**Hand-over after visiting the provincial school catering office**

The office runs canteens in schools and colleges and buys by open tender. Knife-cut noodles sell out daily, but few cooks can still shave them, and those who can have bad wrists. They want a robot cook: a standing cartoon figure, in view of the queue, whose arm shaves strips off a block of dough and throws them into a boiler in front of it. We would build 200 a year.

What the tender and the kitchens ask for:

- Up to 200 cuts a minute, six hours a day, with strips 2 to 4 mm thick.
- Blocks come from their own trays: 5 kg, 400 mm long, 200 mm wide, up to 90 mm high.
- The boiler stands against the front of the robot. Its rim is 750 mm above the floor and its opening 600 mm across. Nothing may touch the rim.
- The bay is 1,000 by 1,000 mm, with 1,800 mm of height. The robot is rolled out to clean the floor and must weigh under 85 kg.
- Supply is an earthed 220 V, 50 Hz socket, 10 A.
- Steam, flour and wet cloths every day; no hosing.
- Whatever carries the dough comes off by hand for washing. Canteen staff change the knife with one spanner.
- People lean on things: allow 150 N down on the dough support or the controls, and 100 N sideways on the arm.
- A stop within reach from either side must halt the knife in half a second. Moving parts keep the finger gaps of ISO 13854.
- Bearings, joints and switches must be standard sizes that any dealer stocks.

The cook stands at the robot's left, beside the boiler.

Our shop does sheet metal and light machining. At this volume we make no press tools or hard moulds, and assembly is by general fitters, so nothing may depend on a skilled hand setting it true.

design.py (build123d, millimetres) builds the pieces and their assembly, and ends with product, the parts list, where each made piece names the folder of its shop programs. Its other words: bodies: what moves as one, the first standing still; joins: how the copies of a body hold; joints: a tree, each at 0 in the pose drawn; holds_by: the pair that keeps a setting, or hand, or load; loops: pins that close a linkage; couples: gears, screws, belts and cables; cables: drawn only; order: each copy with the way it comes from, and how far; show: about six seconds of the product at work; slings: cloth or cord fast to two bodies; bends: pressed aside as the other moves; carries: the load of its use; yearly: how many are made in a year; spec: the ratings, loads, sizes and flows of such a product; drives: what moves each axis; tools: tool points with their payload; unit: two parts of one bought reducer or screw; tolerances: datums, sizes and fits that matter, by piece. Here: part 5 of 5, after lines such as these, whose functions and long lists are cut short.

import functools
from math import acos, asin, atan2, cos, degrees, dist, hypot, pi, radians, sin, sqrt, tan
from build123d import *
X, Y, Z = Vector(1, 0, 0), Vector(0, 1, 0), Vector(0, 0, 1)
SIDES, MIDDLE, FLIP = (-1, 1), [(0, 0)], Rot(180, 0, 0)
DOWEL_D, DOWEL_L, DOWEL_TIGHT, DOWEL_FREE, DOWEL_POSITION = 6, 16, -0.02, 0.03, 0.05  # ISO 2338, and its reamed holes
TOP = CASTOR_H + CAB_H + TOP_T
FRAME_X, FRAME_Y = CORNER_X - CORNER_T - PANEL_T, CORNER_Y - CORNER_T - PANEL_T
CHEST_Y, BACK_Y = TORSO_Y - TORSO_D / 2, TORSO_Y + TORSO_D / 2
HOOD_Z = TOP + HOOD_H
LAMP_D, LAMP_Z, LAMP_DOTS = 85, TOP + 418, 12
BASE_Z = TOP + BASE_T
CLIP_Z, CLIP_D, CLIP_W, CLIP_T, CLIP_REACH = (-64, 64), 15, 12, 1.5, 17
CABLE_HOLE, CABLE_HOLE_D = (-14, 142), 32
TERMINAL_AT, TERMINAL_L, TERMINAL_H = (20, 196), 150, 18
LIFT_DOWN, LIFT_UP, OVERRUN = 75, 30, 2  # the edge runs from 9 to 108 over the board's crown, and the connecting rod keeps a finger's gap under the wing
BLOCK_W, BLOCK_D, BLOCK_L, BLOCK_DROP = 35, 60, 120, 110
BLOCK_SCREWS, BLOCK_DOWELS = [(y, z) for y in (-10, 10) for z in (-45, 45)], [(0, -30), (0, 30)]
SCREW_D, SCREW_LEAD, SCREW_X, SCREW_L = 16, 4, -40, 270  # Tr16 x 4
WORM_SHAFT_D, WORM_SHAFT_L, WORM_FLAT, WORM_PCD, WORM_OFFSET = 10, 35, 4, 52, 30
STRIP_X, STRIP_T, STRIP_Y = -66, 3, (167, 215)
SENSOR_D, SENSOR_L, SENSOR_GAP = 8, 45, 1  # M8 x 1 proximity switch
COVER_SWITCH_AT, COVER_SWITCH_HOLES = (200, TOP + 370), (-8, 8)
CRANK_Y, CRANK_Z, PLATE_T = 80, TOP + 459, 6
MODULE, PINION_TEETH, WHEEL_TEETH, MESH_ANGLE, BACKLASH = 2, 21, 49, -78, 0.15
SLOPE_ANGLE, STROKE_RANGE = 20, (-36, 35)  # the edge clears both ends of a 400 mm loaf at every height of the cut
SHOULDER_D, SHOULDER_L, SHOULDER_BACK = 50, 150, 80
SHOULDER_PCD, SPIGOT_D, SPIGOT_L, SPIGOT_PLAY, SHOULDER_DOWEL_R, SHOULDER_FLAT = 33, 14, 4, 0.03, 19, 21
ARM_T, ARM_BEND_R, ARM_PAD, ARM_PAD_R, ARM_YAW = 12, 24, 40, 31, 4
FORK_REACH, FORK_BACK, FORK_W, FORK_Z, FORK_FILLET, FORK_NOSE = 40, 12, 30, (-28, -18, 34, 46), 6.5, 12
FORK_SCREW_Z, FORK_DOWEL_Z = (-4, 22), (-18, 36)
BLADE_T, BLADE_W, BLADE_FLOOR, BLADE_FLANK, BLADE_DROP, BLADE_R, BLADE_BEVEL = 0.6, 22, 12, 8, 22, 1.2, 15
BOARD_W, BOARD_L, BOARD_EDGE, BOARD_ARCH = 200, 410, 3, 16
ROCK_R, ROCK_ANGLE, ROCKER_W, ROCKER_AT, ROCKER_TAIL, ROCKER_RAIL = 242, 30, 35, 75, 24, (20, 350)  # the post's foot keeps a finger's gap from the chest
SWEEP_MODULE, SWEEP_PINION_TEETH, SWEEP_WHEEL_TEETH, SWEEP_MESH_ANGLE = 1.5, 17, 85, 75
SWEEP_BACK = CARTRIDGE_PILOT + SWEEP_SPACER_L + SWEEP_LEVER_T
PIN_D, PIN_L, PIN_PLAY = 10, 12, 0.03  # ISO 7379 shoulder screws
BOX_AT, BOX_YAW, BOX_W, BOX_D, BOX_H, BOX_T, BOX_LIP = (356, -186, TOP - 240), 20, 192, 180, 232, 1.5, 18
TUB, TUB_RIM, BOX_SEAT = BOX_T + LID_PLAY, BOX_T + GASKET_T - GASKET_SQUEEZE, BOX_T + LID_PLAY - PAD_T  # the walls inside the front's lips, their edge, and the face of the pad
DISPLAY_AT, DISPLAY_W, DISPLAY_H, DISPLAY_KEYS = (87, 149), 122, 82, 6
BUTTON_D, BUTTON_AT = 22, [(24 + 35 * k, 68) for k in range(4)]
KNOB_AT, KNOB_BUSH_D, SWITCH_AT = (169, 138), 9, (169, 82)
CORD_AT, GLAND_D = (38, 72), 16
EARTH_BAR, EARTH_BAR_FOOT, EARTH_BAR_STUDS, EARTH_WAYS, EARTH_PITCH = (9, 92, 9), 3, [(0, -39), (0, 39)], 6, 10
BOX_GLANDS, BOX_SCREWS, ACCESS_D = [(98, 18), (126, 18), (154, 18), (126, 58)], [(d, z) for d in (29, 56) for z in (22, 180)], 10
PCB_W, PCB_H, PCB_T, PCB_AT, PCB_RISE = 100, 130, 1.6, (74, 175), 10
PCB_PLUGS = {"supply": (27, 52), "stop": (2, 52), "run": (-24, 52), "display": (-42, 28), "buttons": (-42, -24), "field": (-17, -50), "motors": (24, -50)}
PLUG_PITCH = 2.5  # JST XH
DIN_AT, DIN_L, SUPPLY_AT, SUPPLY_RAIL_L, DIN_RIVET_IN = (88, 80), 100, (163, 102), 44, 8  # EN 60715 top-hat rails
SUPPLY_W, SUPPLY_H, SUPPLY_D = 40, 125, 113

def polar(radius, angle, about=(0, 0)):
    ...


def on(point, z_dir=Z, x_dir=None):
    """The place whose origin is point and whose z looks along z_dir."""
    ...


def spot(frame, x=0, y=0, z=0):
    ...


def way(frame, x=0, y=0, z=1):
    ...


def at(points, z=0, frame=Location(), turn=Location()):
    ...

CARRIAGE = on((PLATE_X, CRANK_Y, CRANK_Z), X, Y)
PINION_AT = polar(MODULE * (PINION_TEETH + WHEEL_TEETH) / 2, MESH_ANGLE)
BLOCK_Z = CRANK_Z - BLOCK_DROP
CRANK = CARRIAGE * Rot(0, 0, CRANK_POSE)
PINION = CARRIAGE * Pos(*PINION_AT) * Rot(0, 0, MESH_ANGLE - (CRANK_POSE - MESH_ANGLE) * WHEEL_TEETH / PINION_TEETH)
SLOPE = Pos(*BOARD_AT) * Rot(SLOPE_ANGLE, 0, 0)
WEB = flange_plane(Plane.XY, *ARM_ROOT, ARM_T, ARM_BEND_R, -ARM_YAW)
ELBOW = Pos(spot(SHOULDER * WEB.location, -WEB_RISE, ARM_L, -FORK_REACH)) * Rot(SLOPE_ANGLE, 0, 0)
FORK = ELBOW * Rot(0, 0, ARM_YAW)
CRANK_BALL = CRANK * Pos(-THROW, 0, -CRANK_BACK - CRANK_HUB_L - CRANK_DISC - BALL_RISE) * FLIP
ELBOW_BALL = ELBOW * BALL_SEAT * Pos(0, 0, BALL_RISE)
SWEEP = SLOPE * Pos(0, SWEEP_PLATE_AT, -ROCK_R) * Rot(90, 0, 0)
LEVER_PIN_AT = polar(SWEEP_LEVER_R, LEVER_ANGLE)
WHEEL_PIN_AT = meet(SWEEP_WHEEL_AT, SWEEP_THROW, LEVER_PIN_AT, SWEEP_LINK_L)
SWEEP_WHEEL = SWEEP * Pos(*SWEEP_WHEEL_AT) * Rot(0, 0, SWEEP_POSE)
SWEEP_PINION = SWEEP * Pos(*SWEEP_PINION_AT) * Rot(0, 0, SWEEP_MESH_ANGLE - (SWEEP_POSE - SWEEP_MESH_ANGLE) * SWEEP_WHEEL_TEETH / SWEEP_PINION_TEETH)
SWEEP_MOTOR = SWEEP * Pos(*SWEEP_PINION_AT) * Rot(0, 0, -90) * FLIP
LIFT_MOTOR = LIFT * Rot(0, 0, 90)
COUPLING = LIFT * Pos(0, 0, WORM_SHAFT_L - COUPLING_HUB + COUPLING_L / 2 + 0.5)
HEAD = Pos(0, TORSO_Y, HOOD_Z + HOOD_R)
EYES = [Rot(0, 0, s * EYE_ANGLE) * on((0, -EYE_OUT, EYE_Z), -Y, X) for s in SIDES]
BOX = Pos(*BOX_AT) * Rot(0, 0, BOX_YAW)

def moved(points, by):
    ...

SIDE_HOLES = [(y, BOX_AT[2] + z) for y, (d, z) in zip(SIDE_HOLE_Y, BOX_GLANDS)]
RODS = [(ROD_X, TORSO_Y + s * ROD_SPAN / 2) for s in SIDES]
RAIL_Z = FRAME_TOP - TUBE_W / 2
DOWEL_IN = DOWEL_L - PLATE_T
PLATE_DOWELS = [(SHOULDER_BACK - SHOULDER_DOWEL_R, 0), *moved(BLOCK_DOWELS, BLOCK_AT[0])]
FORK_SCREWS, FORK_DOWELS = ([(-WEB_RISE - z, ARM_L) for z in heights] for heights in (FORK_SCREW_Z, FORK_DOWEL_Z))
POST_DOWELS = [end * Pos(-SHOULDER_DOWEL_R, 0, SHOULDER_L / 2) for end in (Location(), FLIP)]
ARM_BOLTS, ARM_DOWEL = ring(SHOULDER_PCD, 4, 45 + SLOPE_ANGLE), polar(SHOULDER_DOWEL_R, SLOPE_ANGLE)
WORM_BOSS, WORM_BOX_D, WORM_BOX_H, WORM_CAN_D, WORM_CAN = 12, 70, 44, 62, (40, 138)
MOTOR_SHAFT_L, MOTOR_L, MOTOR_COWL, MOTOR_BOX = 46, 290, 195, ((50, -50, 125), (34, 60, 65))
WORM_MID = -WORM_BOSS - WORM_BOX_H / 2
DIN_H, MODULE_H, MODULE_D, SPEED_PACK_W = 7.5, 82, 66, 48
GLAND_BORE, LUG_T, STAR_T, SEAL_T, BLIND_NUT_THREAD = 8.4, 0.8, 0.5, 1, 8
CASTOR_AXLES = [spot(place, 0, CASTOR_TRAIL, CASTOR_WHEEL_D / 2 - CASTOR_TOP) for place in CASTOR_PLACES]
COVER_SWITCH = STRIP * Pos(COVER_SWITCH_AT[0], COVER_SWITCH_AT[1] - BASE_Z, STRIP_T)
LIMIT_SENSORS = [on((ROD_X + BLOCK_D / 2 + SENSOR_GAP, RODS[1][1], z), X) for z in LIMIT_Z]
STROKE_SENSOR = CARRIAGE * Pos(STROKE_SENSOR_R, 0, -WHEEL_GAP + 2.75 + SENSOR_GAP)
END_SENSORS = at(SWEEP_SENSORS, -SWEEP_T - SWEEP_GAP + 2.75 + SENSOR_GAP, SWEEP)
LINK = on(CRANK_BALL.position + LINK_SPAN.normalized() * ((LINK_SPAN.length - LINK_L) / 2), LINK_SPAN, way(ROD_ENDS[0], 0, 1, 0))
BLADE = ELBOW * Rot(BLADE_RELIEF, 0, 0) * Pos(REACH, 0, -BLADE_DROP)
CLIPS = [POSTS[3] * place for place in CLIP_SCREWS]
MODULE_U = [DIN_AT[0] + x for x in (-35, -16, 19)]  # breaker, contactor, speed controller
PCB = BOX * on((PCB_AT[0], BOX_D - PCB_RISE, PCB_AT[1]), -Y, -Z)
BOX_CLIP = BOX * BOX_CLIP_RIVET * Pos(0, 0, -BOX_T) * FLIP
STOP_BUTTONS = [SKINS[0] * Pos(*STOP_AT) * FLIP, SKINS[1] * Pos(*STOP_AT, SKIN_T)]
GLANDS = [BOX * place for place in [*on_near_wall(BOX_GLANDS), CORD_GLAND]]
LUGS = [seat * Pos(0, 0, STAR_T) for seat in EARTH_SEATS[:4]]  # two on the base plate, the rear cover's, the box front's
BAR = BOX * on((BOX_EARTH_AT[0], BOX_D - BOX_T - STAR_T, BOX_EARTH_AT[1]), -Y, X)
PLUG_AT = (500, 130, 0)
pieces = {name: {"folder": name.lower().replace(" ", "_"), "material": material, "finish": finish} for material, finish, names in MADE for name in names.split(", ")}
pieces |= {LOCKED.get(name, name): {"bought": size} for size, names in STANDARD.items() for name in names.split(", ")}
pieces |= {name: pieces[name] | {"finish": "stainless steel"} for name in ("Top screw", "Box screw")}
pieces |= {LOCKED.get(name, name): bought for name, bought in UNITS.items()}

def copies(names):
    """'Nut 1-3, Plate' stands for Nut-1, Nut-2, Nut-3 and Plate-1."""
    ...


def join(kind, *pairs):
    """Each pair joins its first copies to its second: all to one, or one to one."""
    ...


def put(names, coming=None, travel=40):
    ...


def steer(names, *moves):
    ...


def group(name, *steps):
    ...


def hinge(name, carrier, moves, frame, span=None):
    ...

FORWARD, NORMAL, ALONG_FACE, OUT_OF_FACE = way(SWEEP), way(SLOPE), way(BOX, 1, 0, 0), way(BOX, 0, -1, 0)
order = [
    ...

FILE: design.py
    group("control chassis", put("Control chassis"), put("Box nut 1-3", Z, 15), put("Box nut 4-6", -Z, 15), put("Control side", ALONG_FACE), put("Gland plate", -ALONG_FACE), put("Box pad", -ALONG_FACE),
          put("Standoff 1-6, Earth stud 3-4", -OUT_OF_FACE), put("Earth washer 5-6", OUT_OF_FACE), put("Earth terminal bar", OUT_OF_FACE), put("Earth nut 3-4", OUT_OF_FACE),
          put("DIN rail, Supply rail", OUT_OF_FACE), put("Rail rivet 1-4", -OUT_OF_FACE, 15), put("Cable clip 3", -Z), put("Sealing washer", Z, 15), put("Clip rivet", Z, 15),
          put("Gland 1-4", -ALONG_FACE), steer("Gland nut 1-4", 40 * ALONG_FACE, BOX_D * OUT_OF_FACE), put("Gland 5", -Z), steer("Gland nut 5", 40 * Z, BOX_D * OUT_OF_FACE),
          put("Thermal pad", OUT_OF_FACE), steer("Controller board", 10 * OUT_OF_FACE, -20 * Z, BOX_D * OUT_OF_FACE), put("Board screw 1-6", OUT_OF_FACE, 20)),
    put("@control chassis", ALONG_FACE, 60), put("Console screw 5-8", ALONG_FACE), put("Blanking plug 1-4", ALONG_FACE, 15), put("Speed controller, Contactor, Breaker, Power supply", OUT_OF_FACE, 180),
    group("control front", put("Control front"), put("Box gasket", -OUT_OF_FACE), put("Earth stud 2", OUT_OF_FACE), put("Earth washer 4", -OUT_OF_FACE), put("Earth lug 4", -OUT_OF_FACE), put("Earth nut 2", -OUT_OF_FACE),
          put("Display, Display glass", OUT_OF_FACE), put("Display screw 1-4", -OUT_OF_FACE),
          put("Start button, Pause button, Lift button 1-2, Main switch", OUT_OF_FACE, 50), put("Button nut 1-4", -OUT_OF_FACE, 45),
          put("Speed potentiometer", -OUT_OF_FACE), put("Potentiometer nut", OUT_OF_FACE), put("Speed knob", OUT_OF_FACE)),
    put("@control front", OUT_OF_FACE, 60), put("Box screw 1-3", -Z), put("Box screw 4-6", Z), put("Mains plug", Z),
    group("rear cover", put("Rear cover"), put("Earth stud 1", Y), put("Earth washer 3", -Y), put("Earth lug 3", -Y), put("Earth nut 1", -Y)),
    put("@rear cover", Y), put("Rear cover screw 1-4", Y), put("Hatch", Y), put("Hatch screw 1-6", Y),
]


def run(d, corners, body="frame", frame=Location()):
    """The points of a cable that runs straight from corner to corner, and round each at 3.4 diameters."""
    corners = [c if isinstance(c, Vector) else spot(frame, *c) for c in corners]
    ways = [(b - a).normalized() for a, b in zip(corners, corners[1:])]
    points = [(corners[0], ways[0])]
    for corner, before, after in zip(corners[1:], ways, ways[1:]):
        back = max(3.4 * d * tan(radians(before.get_angle(after)) / 2), d / 2)
        points += [(corner - before * back, before), (corner + after * back, after)]
    return [[body, [round(v, 2) for v in point], [round(v, 3) for v in along]] for point, along in [*points, (corners[-1], ways[-1])]]


def cable(d, *corners, colour="black", frame=Location()):
    return {"d": d, "finish": f"{colour} rubber", "through": run(d, corners, frame=frame)}


def twin(cord):
    """Lays a red and a black lead side by side in a cable's place."""
    d, through = cord["d"] / 2, cord["through"]
    ways = [Vector(along) for _, _, along in through]
    sides = [Plane((0, 0, 0), z_dir=ways[0]).x_dir]
    for before, after in zip(ways, ways[1:]):
        axis = before.cross(after)
        sides.append(sides[-1].rotate(Axis((0, 0, 0), axis), before.get_angle(after)) if axis.length > 0.01 else sides[-1])
    lead = lambda s: [[body, [round(v, 2) for v in Vector(point) + side * s * d / 2], along] for (body, point, along), side in zip(through, sides)]
    return [{"d": d, "finish": f"{colour} rubber", "through": lead(s)} for s, colour in zip(SIDES, ("red", "black"))]


def wire(d, *corners, colour="black"):
    """A cable in the control box."""
    return cable(d, *corners, colour=colour, frame=BOX)


def socket(name, reach, pin=0):
    """A plug on the controller board, or one of its pins, and a corner so far out from it."""
    x, y = PCB_PLUGS[name]
    return [spot(PCB, x, y + pin * PLUG_PITCH, PCB_T + k) for k in (0, reach)]


def pole(u, side, reach, d=0):
    """A corner over (+1) or under (-1) a module on the rail, and the terminal there."""
    return [(u, BOX_D - 42 - d, DIN_AT[1] + side * (MODULE_H / 2 + k)) for k in (reach, 0)]


def supply_pole(u, side, reach):
    """The same for the power supply: 220 V goes in below, and 24 V comes out above."""
    return [(SUPPLY_AT[0] + u, BOX_D - SUPPLY_D + 6, SUPPLY_AT[1] + side * (SUPPLY_H / 2 + k)) for k in (reach, 0)]


def slack(u, *heights):
    """A service loop behind the front, so that the front can be drawn off and its leads reached."""
    return [(u, SLACK_D[k + j], z) for k, z in enumerate(heights) for j in (0, 1)]


def terminal(x, row, rise):
    """A corner above the terminal block, and the way under it."""
    return [Vector(x, TERMINAL_AT[1] + 6 * row, BASE_Z + TERMINAL_H + k) for k in (rise, 0)]


def trunk(k, rise):
    """Out of the control box, through the cabinet, and so far up into the torso."""
    gland, (y, z), hole = GLANDS[k], SIDE_HOLES[k], IN_GROMMET[k]
    bridge = spot(gland, 0, 0, (gland.position.Y - y) / sin(radians(BOX_YAW)))
    return [bridge, Vector(FRAME_X - 70, y, z), Vector(*hole, TOP - 130), Vector(*hole, BASE_Z + TERMINAL_H + rise)]


def hanging_loop(d, start, riser, y, end, colour="black"):
    """Up the rear post in its clips, and in a free loop over to the stroke motor's terminal box."""
    top, low, x = MOTOR_TERMINALS.Z + 10, MOTOR_TERMINALS.Z - 30, MOTOR_TERMINALS.X + 8
    fixed = run(d, [*start, Vector(*riser, start[-1].Z), Vector(*riser, top), Vector(LOOP_X, y, top), Vector(LOOP_X, y, low)], frame=BOX)
    hanging = [["frame", [round((LOOP_X + x) / 2), y, round(low - LOOP_SAG)], [-1, 0, 0]]]
    return {"d": d, "finish": f"{colour} rubber", "through": fixed + hanging + run(d, [Vector(x, y, low), Vector(x, y, end[0]), *end[1:]], "carriage")}


EARTH, LOOP_X, LOOP_SAG, SLACK_D, COVER_LEAD_RISE = "#9fb823", 116, 65, (52, 80, 102), 210
RISERS = moved([(-2.3, 2.3), (-2.5, -4), (3.5, 3.5), (3, -3.2), (4.5, 0)], tuple(spot(CLIPS[0], -CLIP_REACH, 0, CLIP_D / 2 + CLIP_T))[:2])  # side by side in the clips
IN_GROMMET = [polar(radius, angle, CABLE_HOLE) for radius, angle in ((5, 150), (5, 30), (5, -90), (9.5, 90))]
COMMON = moved(BUTTON_AT, (-4, -5))  # the buttons' return runs from one to the next
(BREAKER_U, CONTACTOR_U, PACK_U), SWITCH_BACK, BUTTON_BACK, IN_CLIP = MODULE_U, 17, 40, spot(BOX.inverse() * BOX_CLIP, -CLIP_REACH, 0, CLIP_D / 2 + CLIP_T)
LIFT_CORD, SWEEP_CORD = spot(LIFT_MOTOR, WORM_CAN[1], WORM_OFFSET - 24, WORM_MID + 8), spot(SWEEP_MOTOR, WORM_CAN[1] - 12, WORM_CAN_D / 2 - WORM_OFFSET, WORM_MID)
STROKE_LEAD, MOTOR_TERMINALS = spot(STROKE_SENSOR, 0, 0, SENSOR_L), spot(CARRIAGE * Pos(*PINION_AT), *MOTOR_BOX[0])


def from_bar(k, d=None):
    """A way of the earth bar, counted from below, the corner beside it, and one before that at the depth d."""
    ends = [spot(BOX.inverse() * BAR, EARTH_BAR[0] / 2 + reach, (k - (EARTH_WAYS - 1) / 2) * EARTH_PITCH, EARTH_BAR[2] / 2) for reach in (0, 14.5)]
    return [tuple(end) for end in ends] + ([(ends[1].X, d, ends[1].Z)] if d else [])


CORD = [Vector(PLUG_AT) + Z * 22, Vector(PLUG_AT[0] - 70, PLUG_AT[1], 22), Vector(PLUG_AT[0] - 90, 20, 4), Vector(PLUG_AT[0] - 60, -80, 4), Vector(PLUG_AT[0] - 70, -110, 250), (*CORD_AT, -110)]


# Rails
#   220 V, 2 A: plug with residual-current device > 6 A breaker > main switch > power supply, and > contactor pole 1 > speed controller and the motor's brake coil
#   24 V, 6.5 A: power supply > controller board; its motor rail (2 x 2.1 A at most) comes back through contactor pole 2; 0 V is bonded to earth
#   24 V, 0.75 A: a fuse of its own on the board > switches, lamps, contactor coil, step-down converter
#   5 V, 0.5 A: step-down converter on the board > processor, display, Hall encoders
#   Earth: the cord's core > earth bar on the box's rear wall, a way for each lead > the box's front, power supply, 0 V, and speed controller > motor cable > stroke motor and carriage
#   The torso has a 2.5 mm2 conductor of its own, which passes no plug: earth bar > its own gland > lug on the base plate; a second lug there > rear cover
#   Each lug lies on a serrated washer on bare metal; skins and cabinet are earthed from the torso frame by serrated screws, which cut through the paint
# Loads and inputs
#   Stroke motor, 250 W, with brake and tacho: one Ø8 cable, unbroken from the speed controller to the motor; the terminal block in the torso carries no mains
#   Lift and sweep motors, 60 W each: one DRV8871 bridge each > 24 V trunk > terminal block > Ø6 cables, which also carry their Hall encoders
#   Two lift and two sweep limit switches, stroke sensor (its lead is tied along the motor's loop), Hall encoders: terminal block > signal trunk > inputs of the board
#   Chest and eye lamps: transistor on the board > signal trunk > terminal block
#   Two emergency stop buttons and the cover switch: in series at the terminal block > signal trunk > the contactor's coil, so that each cuts all three drives, and the spring brake stops the blade within a quarter turn of the crank
#   Speed potentiometer > speed controller; its run input comes from a relay on the board; display and four buttons > board
cables = [
    wire(7, *CORD, (*CORD_AT, 150), *pole(BREAKER_U - 3, 1, 29), colour="#c8562a"),
    {"d": 3, "finish": f"{EARTH} rubber", "through": run(7, [*CORD, (*CORD_AT, 60)], frame=BOX) + run(3, [(*CORD_AT, 70), (*CORD_AT, 98), *from_bar(5, 130)[::-1]], frame=BOX)},
    wire(3, *from_bar(0), (33, 170, 27), (136, 166, 28), (136, 104, 24), *supply_pole(10, -1, 15), colour=EARTH),
    wire(4, *from_bar(1, BOX_GLANDS[3][0]), *trunk(3, 50), *[spot(LUGS[0], -4, 0, z) for z in (TERMINAL_H + 50, LUG_T)], colour=EARTH),
    wire(3, *from_bar(2, 150), (41, 150, 54), (41, 148, 28), *pole(PACK_U - 16, -1, 11, -8), colour=EARTH),
    wire(3, *from_bar(4, 112), (12, 112, 100), (12, 112, 212), (136, 112, 212), *supply_pole(-10, 1, 16), colour=EARTH),
    wire(3, *[spot(LUGS[3], -4, 0, LUG_T + k) for k in (0, 16)], (10, 24, 44), (10, SLACK_D[0], 50), *slack(10, 200), (10, SLACK_D[1], 78), *from_bar(3, 130)[::-1], colour=EARTH),
    *[wire(4, *[(SWITCH_AT[0], d, SWITCH_AT[1] + 2 * s) for d in (SWITCH_BACK, 36 - 3 * s)], (lane, 46 - 3 * s, 96 + 6 * s), *slack(lane, 200), (lane, SLACK_D[1], 22), *pole(u, -1, 17, 8))
      for s, lane, u in ((1, 68, BREAKER_U), (-1, 76, CONTACTOR_U - 4))],
    wire(4, *pole(CONTACTOR_U - 4, -1, 26)[::-1], (140, 122, 13), *supply_pole(-6, -1, 26)),
    wire(4, *pole(CONTACTOR_U - 4, 1, 16)[::-1], *pole(PACK_U - 8, 1, 16)),
    wire(5, *socket("supply", 22), (IN_CLIP.X, IN_CLIP.Y + 24, IN_CLIP.Z - 22), (IN_CLIP.X, IN_CLIP.Y + 14, IN_CLIP.Z), *supply_pole(IN_CLIP.X - SUPPLY_AT[0], 1, IN_CLIP.Z - SUPPLY_AT[1] - SUPPLY_H / 2), colour="red"),
    wire(5, *socket("stop", 24), *pole(CONTACTOR_U + 4, 1, 36, -6), colour="red"),
    wire(3, *socket("run", 48), *pole(PACK_U + 12, 1, 30, 6), colour="grey"),
    wire(3, *socket("stop", 38, 1), *pole(CONTACTOR_U + 4, 1, 25, 8), colour="blue"),
    *twin(wire(3, *[(KNOB_AT[0], d, KNOB_AT[1]) for d in (13, 36)], (112, 40, 126), (112, SLACK_D[0], 112), *slack(112, 24), (112, SLACK_D[1], 134), *pole(PACK_U + 5, 1, 13, 6))),
    wire(4, *[(102, d, DISPLAY_AT[1]) for d in (24, SLACK_D[0])], *slack(102, 24), (102, SLACK_D[1], 217), *socket("display", 30)[::-1], colour="grey"),
    *[wire(1.5, (u, BUTTON_BACK, z), (u, 48, z), (lane, SLACK_D[0] + 2 * k, z - 16), (lane, SLACK_D[0] + 2 * k, 16), (lane, SLACK_D[1] + 12, 16), (lane, SLACK_D[1] + 12, 217), *socket("buttons", 30, k - 2)[::-1], colour="grey" if k else "black")
      for k, (u, z) in enumerate([COMMON[0], *moved(BUTTON_AT, (0, 5))]) for lane in [PCB_AT[0] + PCB_PLUGS["buttons"][1] + (k - 2) * PLUG_PITCH]],
    *[wire(1.5, (u, BUTTON_BACK, z), (u, 45, z), (v, 45, z), (v, BUTTON_BACK, z)) for (u, z), (v, _) in zip(COMMON, COMMON[1:])],
    *[wire(7, *socket(name, BOX_D - PCB_RISE - PCB_T - d), (34, d, z), *trunk(k, 28), *terminal(x, 1, 28)) for k, (name, x, (d, z)) in enumerate(zip(("field", "motors"), (-26, -6), BOX_GLANDS))],
    hanging_loop(8, [*pole(PACK_U + 10, -1, 0, -10)[1:], (PACK_U - 20, *BOX_GLANDS[2]), *trunk(2, 30), Vector(120, 172, BASE_Z + TERMINAL_H + 30)], RISERS[0], 172, [MOTOR_TERMINALS.Z]),

    hanging_loop(3, terminal(62, -1, 20)[::-1], RISERS[1], 181, [STROKE_LEAD.Z - 40, STROKE_LEAD + X * 70, STROKE_LEAD], "grey"),
    # The rear cover's earth lead stands in a long loop, so that the cover can be taken off and set aside
    cable(3, *[spot(LUGS[1], -4, 0, LUG_T + k) for k in (0, 20)], *[(x, BACK_Y - 12, BASE_Z + rise) for x, rise in ((112, 50), (112, COVER_LEAD_RISE), (140, COVER_LEAD_RISE))],
          *[spot(LUGS[2], 4, 0, LUG_T + k) for k in (12, 0)], colour=EARTH),
    cable(6, LIFT_CORD, *terminal(-41, -1, LIFT_CORD.Z - BASE_Z - TERMINAL_H)),
    cable(6, SWEEP_CORD, SWEEP_CORD - X * 20, (2, 85, BASE_Z + 22), (2, 145, BASE_Z + 22), (24, 178, BASE_Z + 14), (24, 185, BASE_Z + 14)),
    *[cable(3, spot(place, 0, 0, SENSOR_L), spot(place, 0, 0, SENSOR_L + 14), (place.position.X, 40 + 4 * k, BASE_Z + 34), (16, 64, BASE_Z + 9 + 4 * k), (3, 76, BASE_Z + 9 + 4 * k), (3, 164, BASE_Z + 9 + 4 * k),
            (8 + 6 * k, 176, BASE_Z + 9 + 4 * k), (8 + 6 * k, 185, BASE_Z + 9 + 4 * k), colour="grey") for k, place in enumerate(END_SENSORS)],
    *[cable(3, spot(place, 0, 0, SENSOR_L), spot(place, 0, 0, SENSOR_L + 16 - 4 * k), (-20 - 5 * k, 190, place.position.Z - 30), *terminal(-20 - 5 * k, -1, 60), colour="grey") for k, place in enumerate(LIMIT_SENSORS)],
    *twin(cable(3, spot(COVER_SWITCH, 0, -9, 5), (STRIP_X + STRIP_T + 5, COVER_SWITCH_AT[0], BASE_Z + 90), *terminal(-41, 1, 40))),
    *[lead for place, x in zip(STOP_BUTTONS, (-34, 52)) for lead in twin(cable(3, spot(place, 0, 0, -BUTTON_BACK), spot(place, 0, 0, -BUTTON_BACK - 12), (x, 156, BASE_Z + 110), *terminal(x, 1, 70)))],
    *twin(cable(3, (0, CHEST_Y, LAMP_Z), (0, CHEST_Y + 14, LAMP_Z), (168, CHEST_Y + 14, LAMP_Z), (168, CHEST_Y + 14, RAIL_Z - 20), (*RISERS[2], RAIL_Z - 20), (*RISERS[2], BASE_Z + 40), *terminal(72, 1, 22))),
    *[lead for s, place, riser in zip(SIDES, EYES, RISERS[3:]) for lead in twin(cable(2.5, spot(HEAD * place, 0, 0, -16), spot(HEAD * place, 0, 0, -40), spot(HEAD, 2 * s, 0, 50), spot(HEAD, 2 * s, 0, -30 + 2 * s), (*riser, HOOD_Z + 40), (*riser, BASE_Z + 33 + 2 * s),
            *terminal(38 + 3 * s, 1, 15 + 2 * s)))],
]


def dowelled(points):
    """Pin holes and spigots, which the bushes of the piece's jig hold to their distance."""
    return {"general": "ISO 2768-mK", "features": [{"at": [round(v, 2) for v in point], "position": DOWEL_POSITION} for point in points]}


product = {
    "name": "Noodle shaving robot",
    "yearly": 200,
    "pieces": pieces,
    "bodies": {
        "frame": copies("Base plate"),
        "carriage": copies("Carriage plate, Guide block 1-2, Guide bush 1-4, Block screw 1-8, Lead nut, Nut bracket, Lead nut screw 1-2, Nut bracket screw 1-2, Stroke motor, Motor screw 1-4, "
                           "Bearing cartridge 1, Cartridge screw 1-4, Shaft bearing outer ring 1-2, Stroke sensor, Sensor nut 5, Cover spacer 1-3, Slot cover, Gear guard, Slot cover stud 1-3, Slot cover screw 1-3, Shoulder post, "
                           "Dowel 1-2, Diamond pin 1-4, Slot curtain, Curtain foot, Curtain screw 1-2, Shoulder screw 1-4, Arm screw 1-4, Upper arm, Elbow fork, Fork screw 1-2, Elbow pin, Elbow shim, Elbow spacer, Elbow bearing inner ring 1-2, End washer 4, End screw 4"),
        "lift screw": copies("Lift motor shaft, Coupling motor hub, Coupling disc, Coupling screw hub, Set screw 1-2, Lead screw, Flange bearing inner ring, Journal nut"),
        "stroke pinion": copies("Stroke motor shaft, Stroke pinion, Set screw 3"),
        "crank": copies("Crankshaft, Shaft bearing inner ring 1-2, Bearing spacer 1, Wheel key, Crank key, Wheel hub, Stroke wheel, Wheel screw 1-4, Flag screw, Crank sleeve, Crank, "
                        "End washer 1-2, End screw 1-2, Ball spacer 1, Rod end ball 1, Rod end bolt 1"),
        "connecting rod": copies("Connecting rod, Rod end 1-2, Rod lock nut 1-2"),
        "forearm": copies("Elbow hub, Elbow bearing outer ring 1-2, Forearm, Forearm bolt, Forearm nut, Blade holder, Blade, Blade pin, Blade nut, Ball spacer 2, Rod end ball 2, Rod end bolt 2"),
        "sweep pinion": copies("Sweep motor shaft, Sweep pinion, Set screw 4"),
        "sweep wheel": copies("Sweep wheel, Wheel bush, Flag screw 2, Link pin 1"),
        "sweep link": copies("Sweep link, Link bush 1-2"),
        "board": copies("Sweep shaft, Shaft bearing inner ring 3-4, Bearing spacer 2, Lever spacer, Lever key, Sweep lever, Link pin 2, End washer 3, End screw 3, Rocker post, Rocker rail, Board tray, "
                        "Tube plug 1-3, Board stud 1-3, Dough board, Board insert, Thumb screw"),
        **{f"castor wheel {k}": [f"Castor wheel-{k}"] for k in range(1, 5)},
    },
    "joins": [
        # MIG on the frames; TIG on the left arm, the stainless, and all along the seams of the control box; spot welds on the curtain guides
        *join("weld", ("Bottom side rail 1-2", "Cross rail 1"), ("Bottom side rail 1-2", "Cross rail 2"), ("Cross rail 3-4, Bearer 1-2", "Top right rail"), ("Cross rail 3-4, Bearer 1-2", "Top left rail"),
              ("Frame post 1-4, Sensor strip", "Base plate"), ("Frame post 1-2", "Front rail"), ("Frame post 3-4, Sensor strip", "Rear rail"), ("Frame post 2, Frame post 4", "Frame tie"),
              ("Bottom side rail 1, Top left rail, Backing plate", "Console upright"), ("Gear guard", "Slot cover"), ("Curtain guide 1-2", "Right skin"),
              ("Left arm band", "Left arm cheek"), ("Control side, Gland plate", "Control chassis"), ("Box pad", "Gland plate"), ("Blade holder", "Forearm"), ("Sweep shaft, Rocker rail", "Rocker post"), ("Board tray", "Rocker rail")),
        *join("press", ("Guide bush 1-2", "Guide block 1"), ("Guide bush 3-4", "Guide block 2"), ("Shaft bearing outer ring 1-2", "Bearing cartridge 1"), ("Shaft bearing outer ring 3-4", "Bearing cartridge 2"),
              ("Elbow bearing outer ring 1-2", "Elbow hub"), ("Clinch nut 1-8", "Console bracket"), ("Standoff 1-6, Box nut 1-6, Earth stud 3-4", "Control chassis"), ("Earth stud 1", "Rear cover"), ("Earth stud 2", "Control front"), ("Board stud 1-3", "Board tray"),
              ("Diamond pin 1-2", "Shoulder post"), ("Dowel 1, Diamond pin 3", "Guide block 1"), ("Dowel 2, Diamond pin 4", "Upper arm"), ("Blade pin", "Blade holder"), ("Slot cover stud 1-3", "Slot cover"), ("Curtain stud 1-2", "Right skin"),
              ("Board insert", "Dough board"), ("Wheel bush", "Sweep wheel"), ("Link bush 1-2", "Sweep link"), ("Tube plug 1", "Rocker post"), ("Tube plug 2-3", "Rocker rail"), ("Speed knob", "Speed potentiometer"), ("Buffer 1-2", "Guide rod 2")),
        # Retaining compound beds the forearm in its socket; the cross bolt backs it up
        *join("glue", ("Forearm", "Elbow hub"), ("Face plate, Ear 1-2, Topknot, Collar", "Head"), ("Nose, Eye lamp 1-2", "Face plate"), ("Chest lamp, Wiper", "Chest"), ("Curtain foot, Curtain head", "Slot curtain"),
              ("Thermal pad", "Control chassis"), ("Box gasket", "Control front")),
        *join("crimp", ("Neck nut 1-2", "Head"), ("Top nut 1-3", "Top right rail"), ("Top nut 4-6", "Top left rail"), ("Tab nut 1-2", "Front rail"), ("Tab nut 3-4", "Rear rail")),
        *join("clamp", ("Stop collar", "Guide rod 2")),
        *join("snap", ("Breaker, Contactor, Speed controller", "DIN rail"), ("Power supply", "Supply rail"), ("Main switch", "Control front")),
    ],
    "joints": [
        {"name": "lift", "type": "slide", "on": "frame", "moves": "carriage", "at": [*RODS[0], BLOCK_Z], "axis": [0, 0, 1], "range": [-LIFT_DOWN, LIFT_UP]},
        hinge("lift screw", "frame", "lift screw", COUPLING) | {"holds_by": ["Lift motor-1", "Lift motor shaft-1"]},
        hinge("stroke", "carriage", "crank", CRANK),
        hinge("stroke pinion", "carriage", "stroke pinion", PINION),
        hinge("elbow", "carriage", "forearm", ELBOW, list(STROKE_RANGE)),
        {"name": "rod", "type": "ball", "on": "forearm", "moves": "connecting rod", "at": list(ELBOW_BALL.position), "axis": list(way(LINK))},
        hinge("sweep crank", "frame", "sweep wheel", SWEEP_WHEEL),
        hinge("sweep pinion", "frame", "sweep pinion", SWEEP_PINION),
        hinge("sweep", "frame", "board", SWEEP, [-ROCK_ANGLE, ROCK_ANGLE]),
        hinge("sweep link", "sweep wheel", "sweep link", SWEEP * Pos(*WHEEL_PIN_AT, -SWEEP_BACK - PIN_L / 2)),
        *[hinge(f"castor {k + 1}", "frame", f"castor wheel {k + 1}", on(axle, X)) for k, axle in enumerate(CASTOR_AXLES)],
    ],
    "bends": [["Wiper-1", "Sweep shaft-1"]],
    "slings": [["Slot curtain-1", "frame", "carriage"]],
    "loops": [
        {"between": ["connecting rod", "crank"], "type": "ball", "at": list(CRANK_BALL.position), "axis": list(way(CRANK_BALL))},
        {"between": ["sweep link", "board"], "at": list(spot(SWEEP, *LEVER_PIN_AT, -SWEEP_BACK - PIN_L / 2)), "axis": list(FORWARD)},
    ],
    "couples": [
        {"follows": "lift screw", "drive": "lift", "ratio": -360 / SCREW_LEAD, "between": ["Lead screw-1", "Lead nut-1"], "unit": True},
        {"follows": "stroke pinion", "drive": "stroke", "ratio": -WHEEL_TEETH / PINION_TEETH, "between": ["Stroke pinion-1", "Stroke wheel-1"]},
        {"follows": "sweep pinion", "drive": "sweep crank", "ratio": -SWEEP_WHEEL_TEETH / SWEEP_PINION_TEETH, "between": ["Sweep pinion-1", "Sweep wheel-1"]},
    ],
    "drives": [  # the peaks of lift and sweep are set by the bridges' limit of 2.1 A
        {"joint": "lift", "by": ["Lift motor-1", "Lift motor shaft-1"], "rated": 300, "peak": 850, "speed": 10},
        {"joint": "stroke", "by": ["Stroke motor-1", "Stroke motor shaft-1"], "rated": 10, "peak": 15, "speed": 1200, "brake": True},
        {"joint": "sweep crank", "by": ["Sweep motor-1", "Sweep motor shaft-1"], "rated": 10, "peak": 14, "speed": 60},
    ],
    "tools": [
        {"on": "Blade-1", "at": list(spot(BLADE, 0, -BLADE_W / 2, 0)), "payload_kg": 0.05},
        {"on": "Dough board-1", "at": list(spot(SLOPE, 0, -BOARD_L / 2, 0)), "payload_kg": 5},
    ],
    "carries": [{"on": ["Dough board-1"], "newtons": 50}],
    "tolerances": {
        "Carriage plate": dowelled((*point, -PLATE_T / 2) for point in [(SHOULDER_BACK, 0), *PLATE_DOWELS]),
        "Shoulder post": dowelled(spot(place, *point) for place in POST_DOWELS for point in ((0, 0, -DOWEL_IN / 2), (SHOULDER_DOWEL_R + (SPIGOT_D - SPIGOT_PLAY) / 2, 0, SPIGOT_L / 2))),
        "Guide block": dowelled(((DOWEL_IN - BLOCK_D) / 2, *point) for point in BLOCK_DOWELS),
        "Upper arm": dowelled(place.position for place in at(FORK_DOWELS, ARM_T / 2, WEB.location) + at([*MIDDLE, ARM_DOWEL], ARM_T / 2)),
        "Elbow fork": dowelled((DOWEL_L / 4 - FORK_REACH, 0, z) for z in FORK_DOWEL_Z),
    },
    "cables": cables,
    "order": order,
    "show": [
        {"light": True, "seconds": 0.4},
        {"move": {"lift": LIFT_UP}, "seconds": 0.4},
        {"move": {"lift": -25}, "seconds": 0.6},
        {"move": {"stroke": 1080, "sweep crank": 180, "lift": -50}, "seconds": 2, "steady": True},
        {"move": {"stroke": 2160, "sweep crank": 360, "lift": -LIFT_DOWN}, "seconds": 2, "steady": True},
        {"move": {"lift": 0}, "seconds": 1},
    ],
    "spec": {
        "grams": 69000,
        "volts": 220,
        "watts": 370,
        "rpm": 200,
        "loads": [  # the cut, then a hand that leans or pushes
            {"on": "Blade-1", "newtons": 15, "way": list(-FORWARD), "at": list(spot(BLADE, 0, -BLADE_W / 2, 0))},
            {"on": "Dough board-1", "newtons": 150, "way": list(-Z), "at": list(spot(SLOPE, 0, 20 - BOARD_L, 0))},
            {"on": "Elbow fork-1", "newtons": 100, "way": list(X), "at": list(spot(FORK, 0, 0, FORK_Z[3]))},
            {"on": "Control chassis-1", "newtons": 150, "way": list(-Z), "at": list(spot(BOX, BOX_W - 10, BOX_D / 2, BOX_H - TUB))},
        ],
    },
}
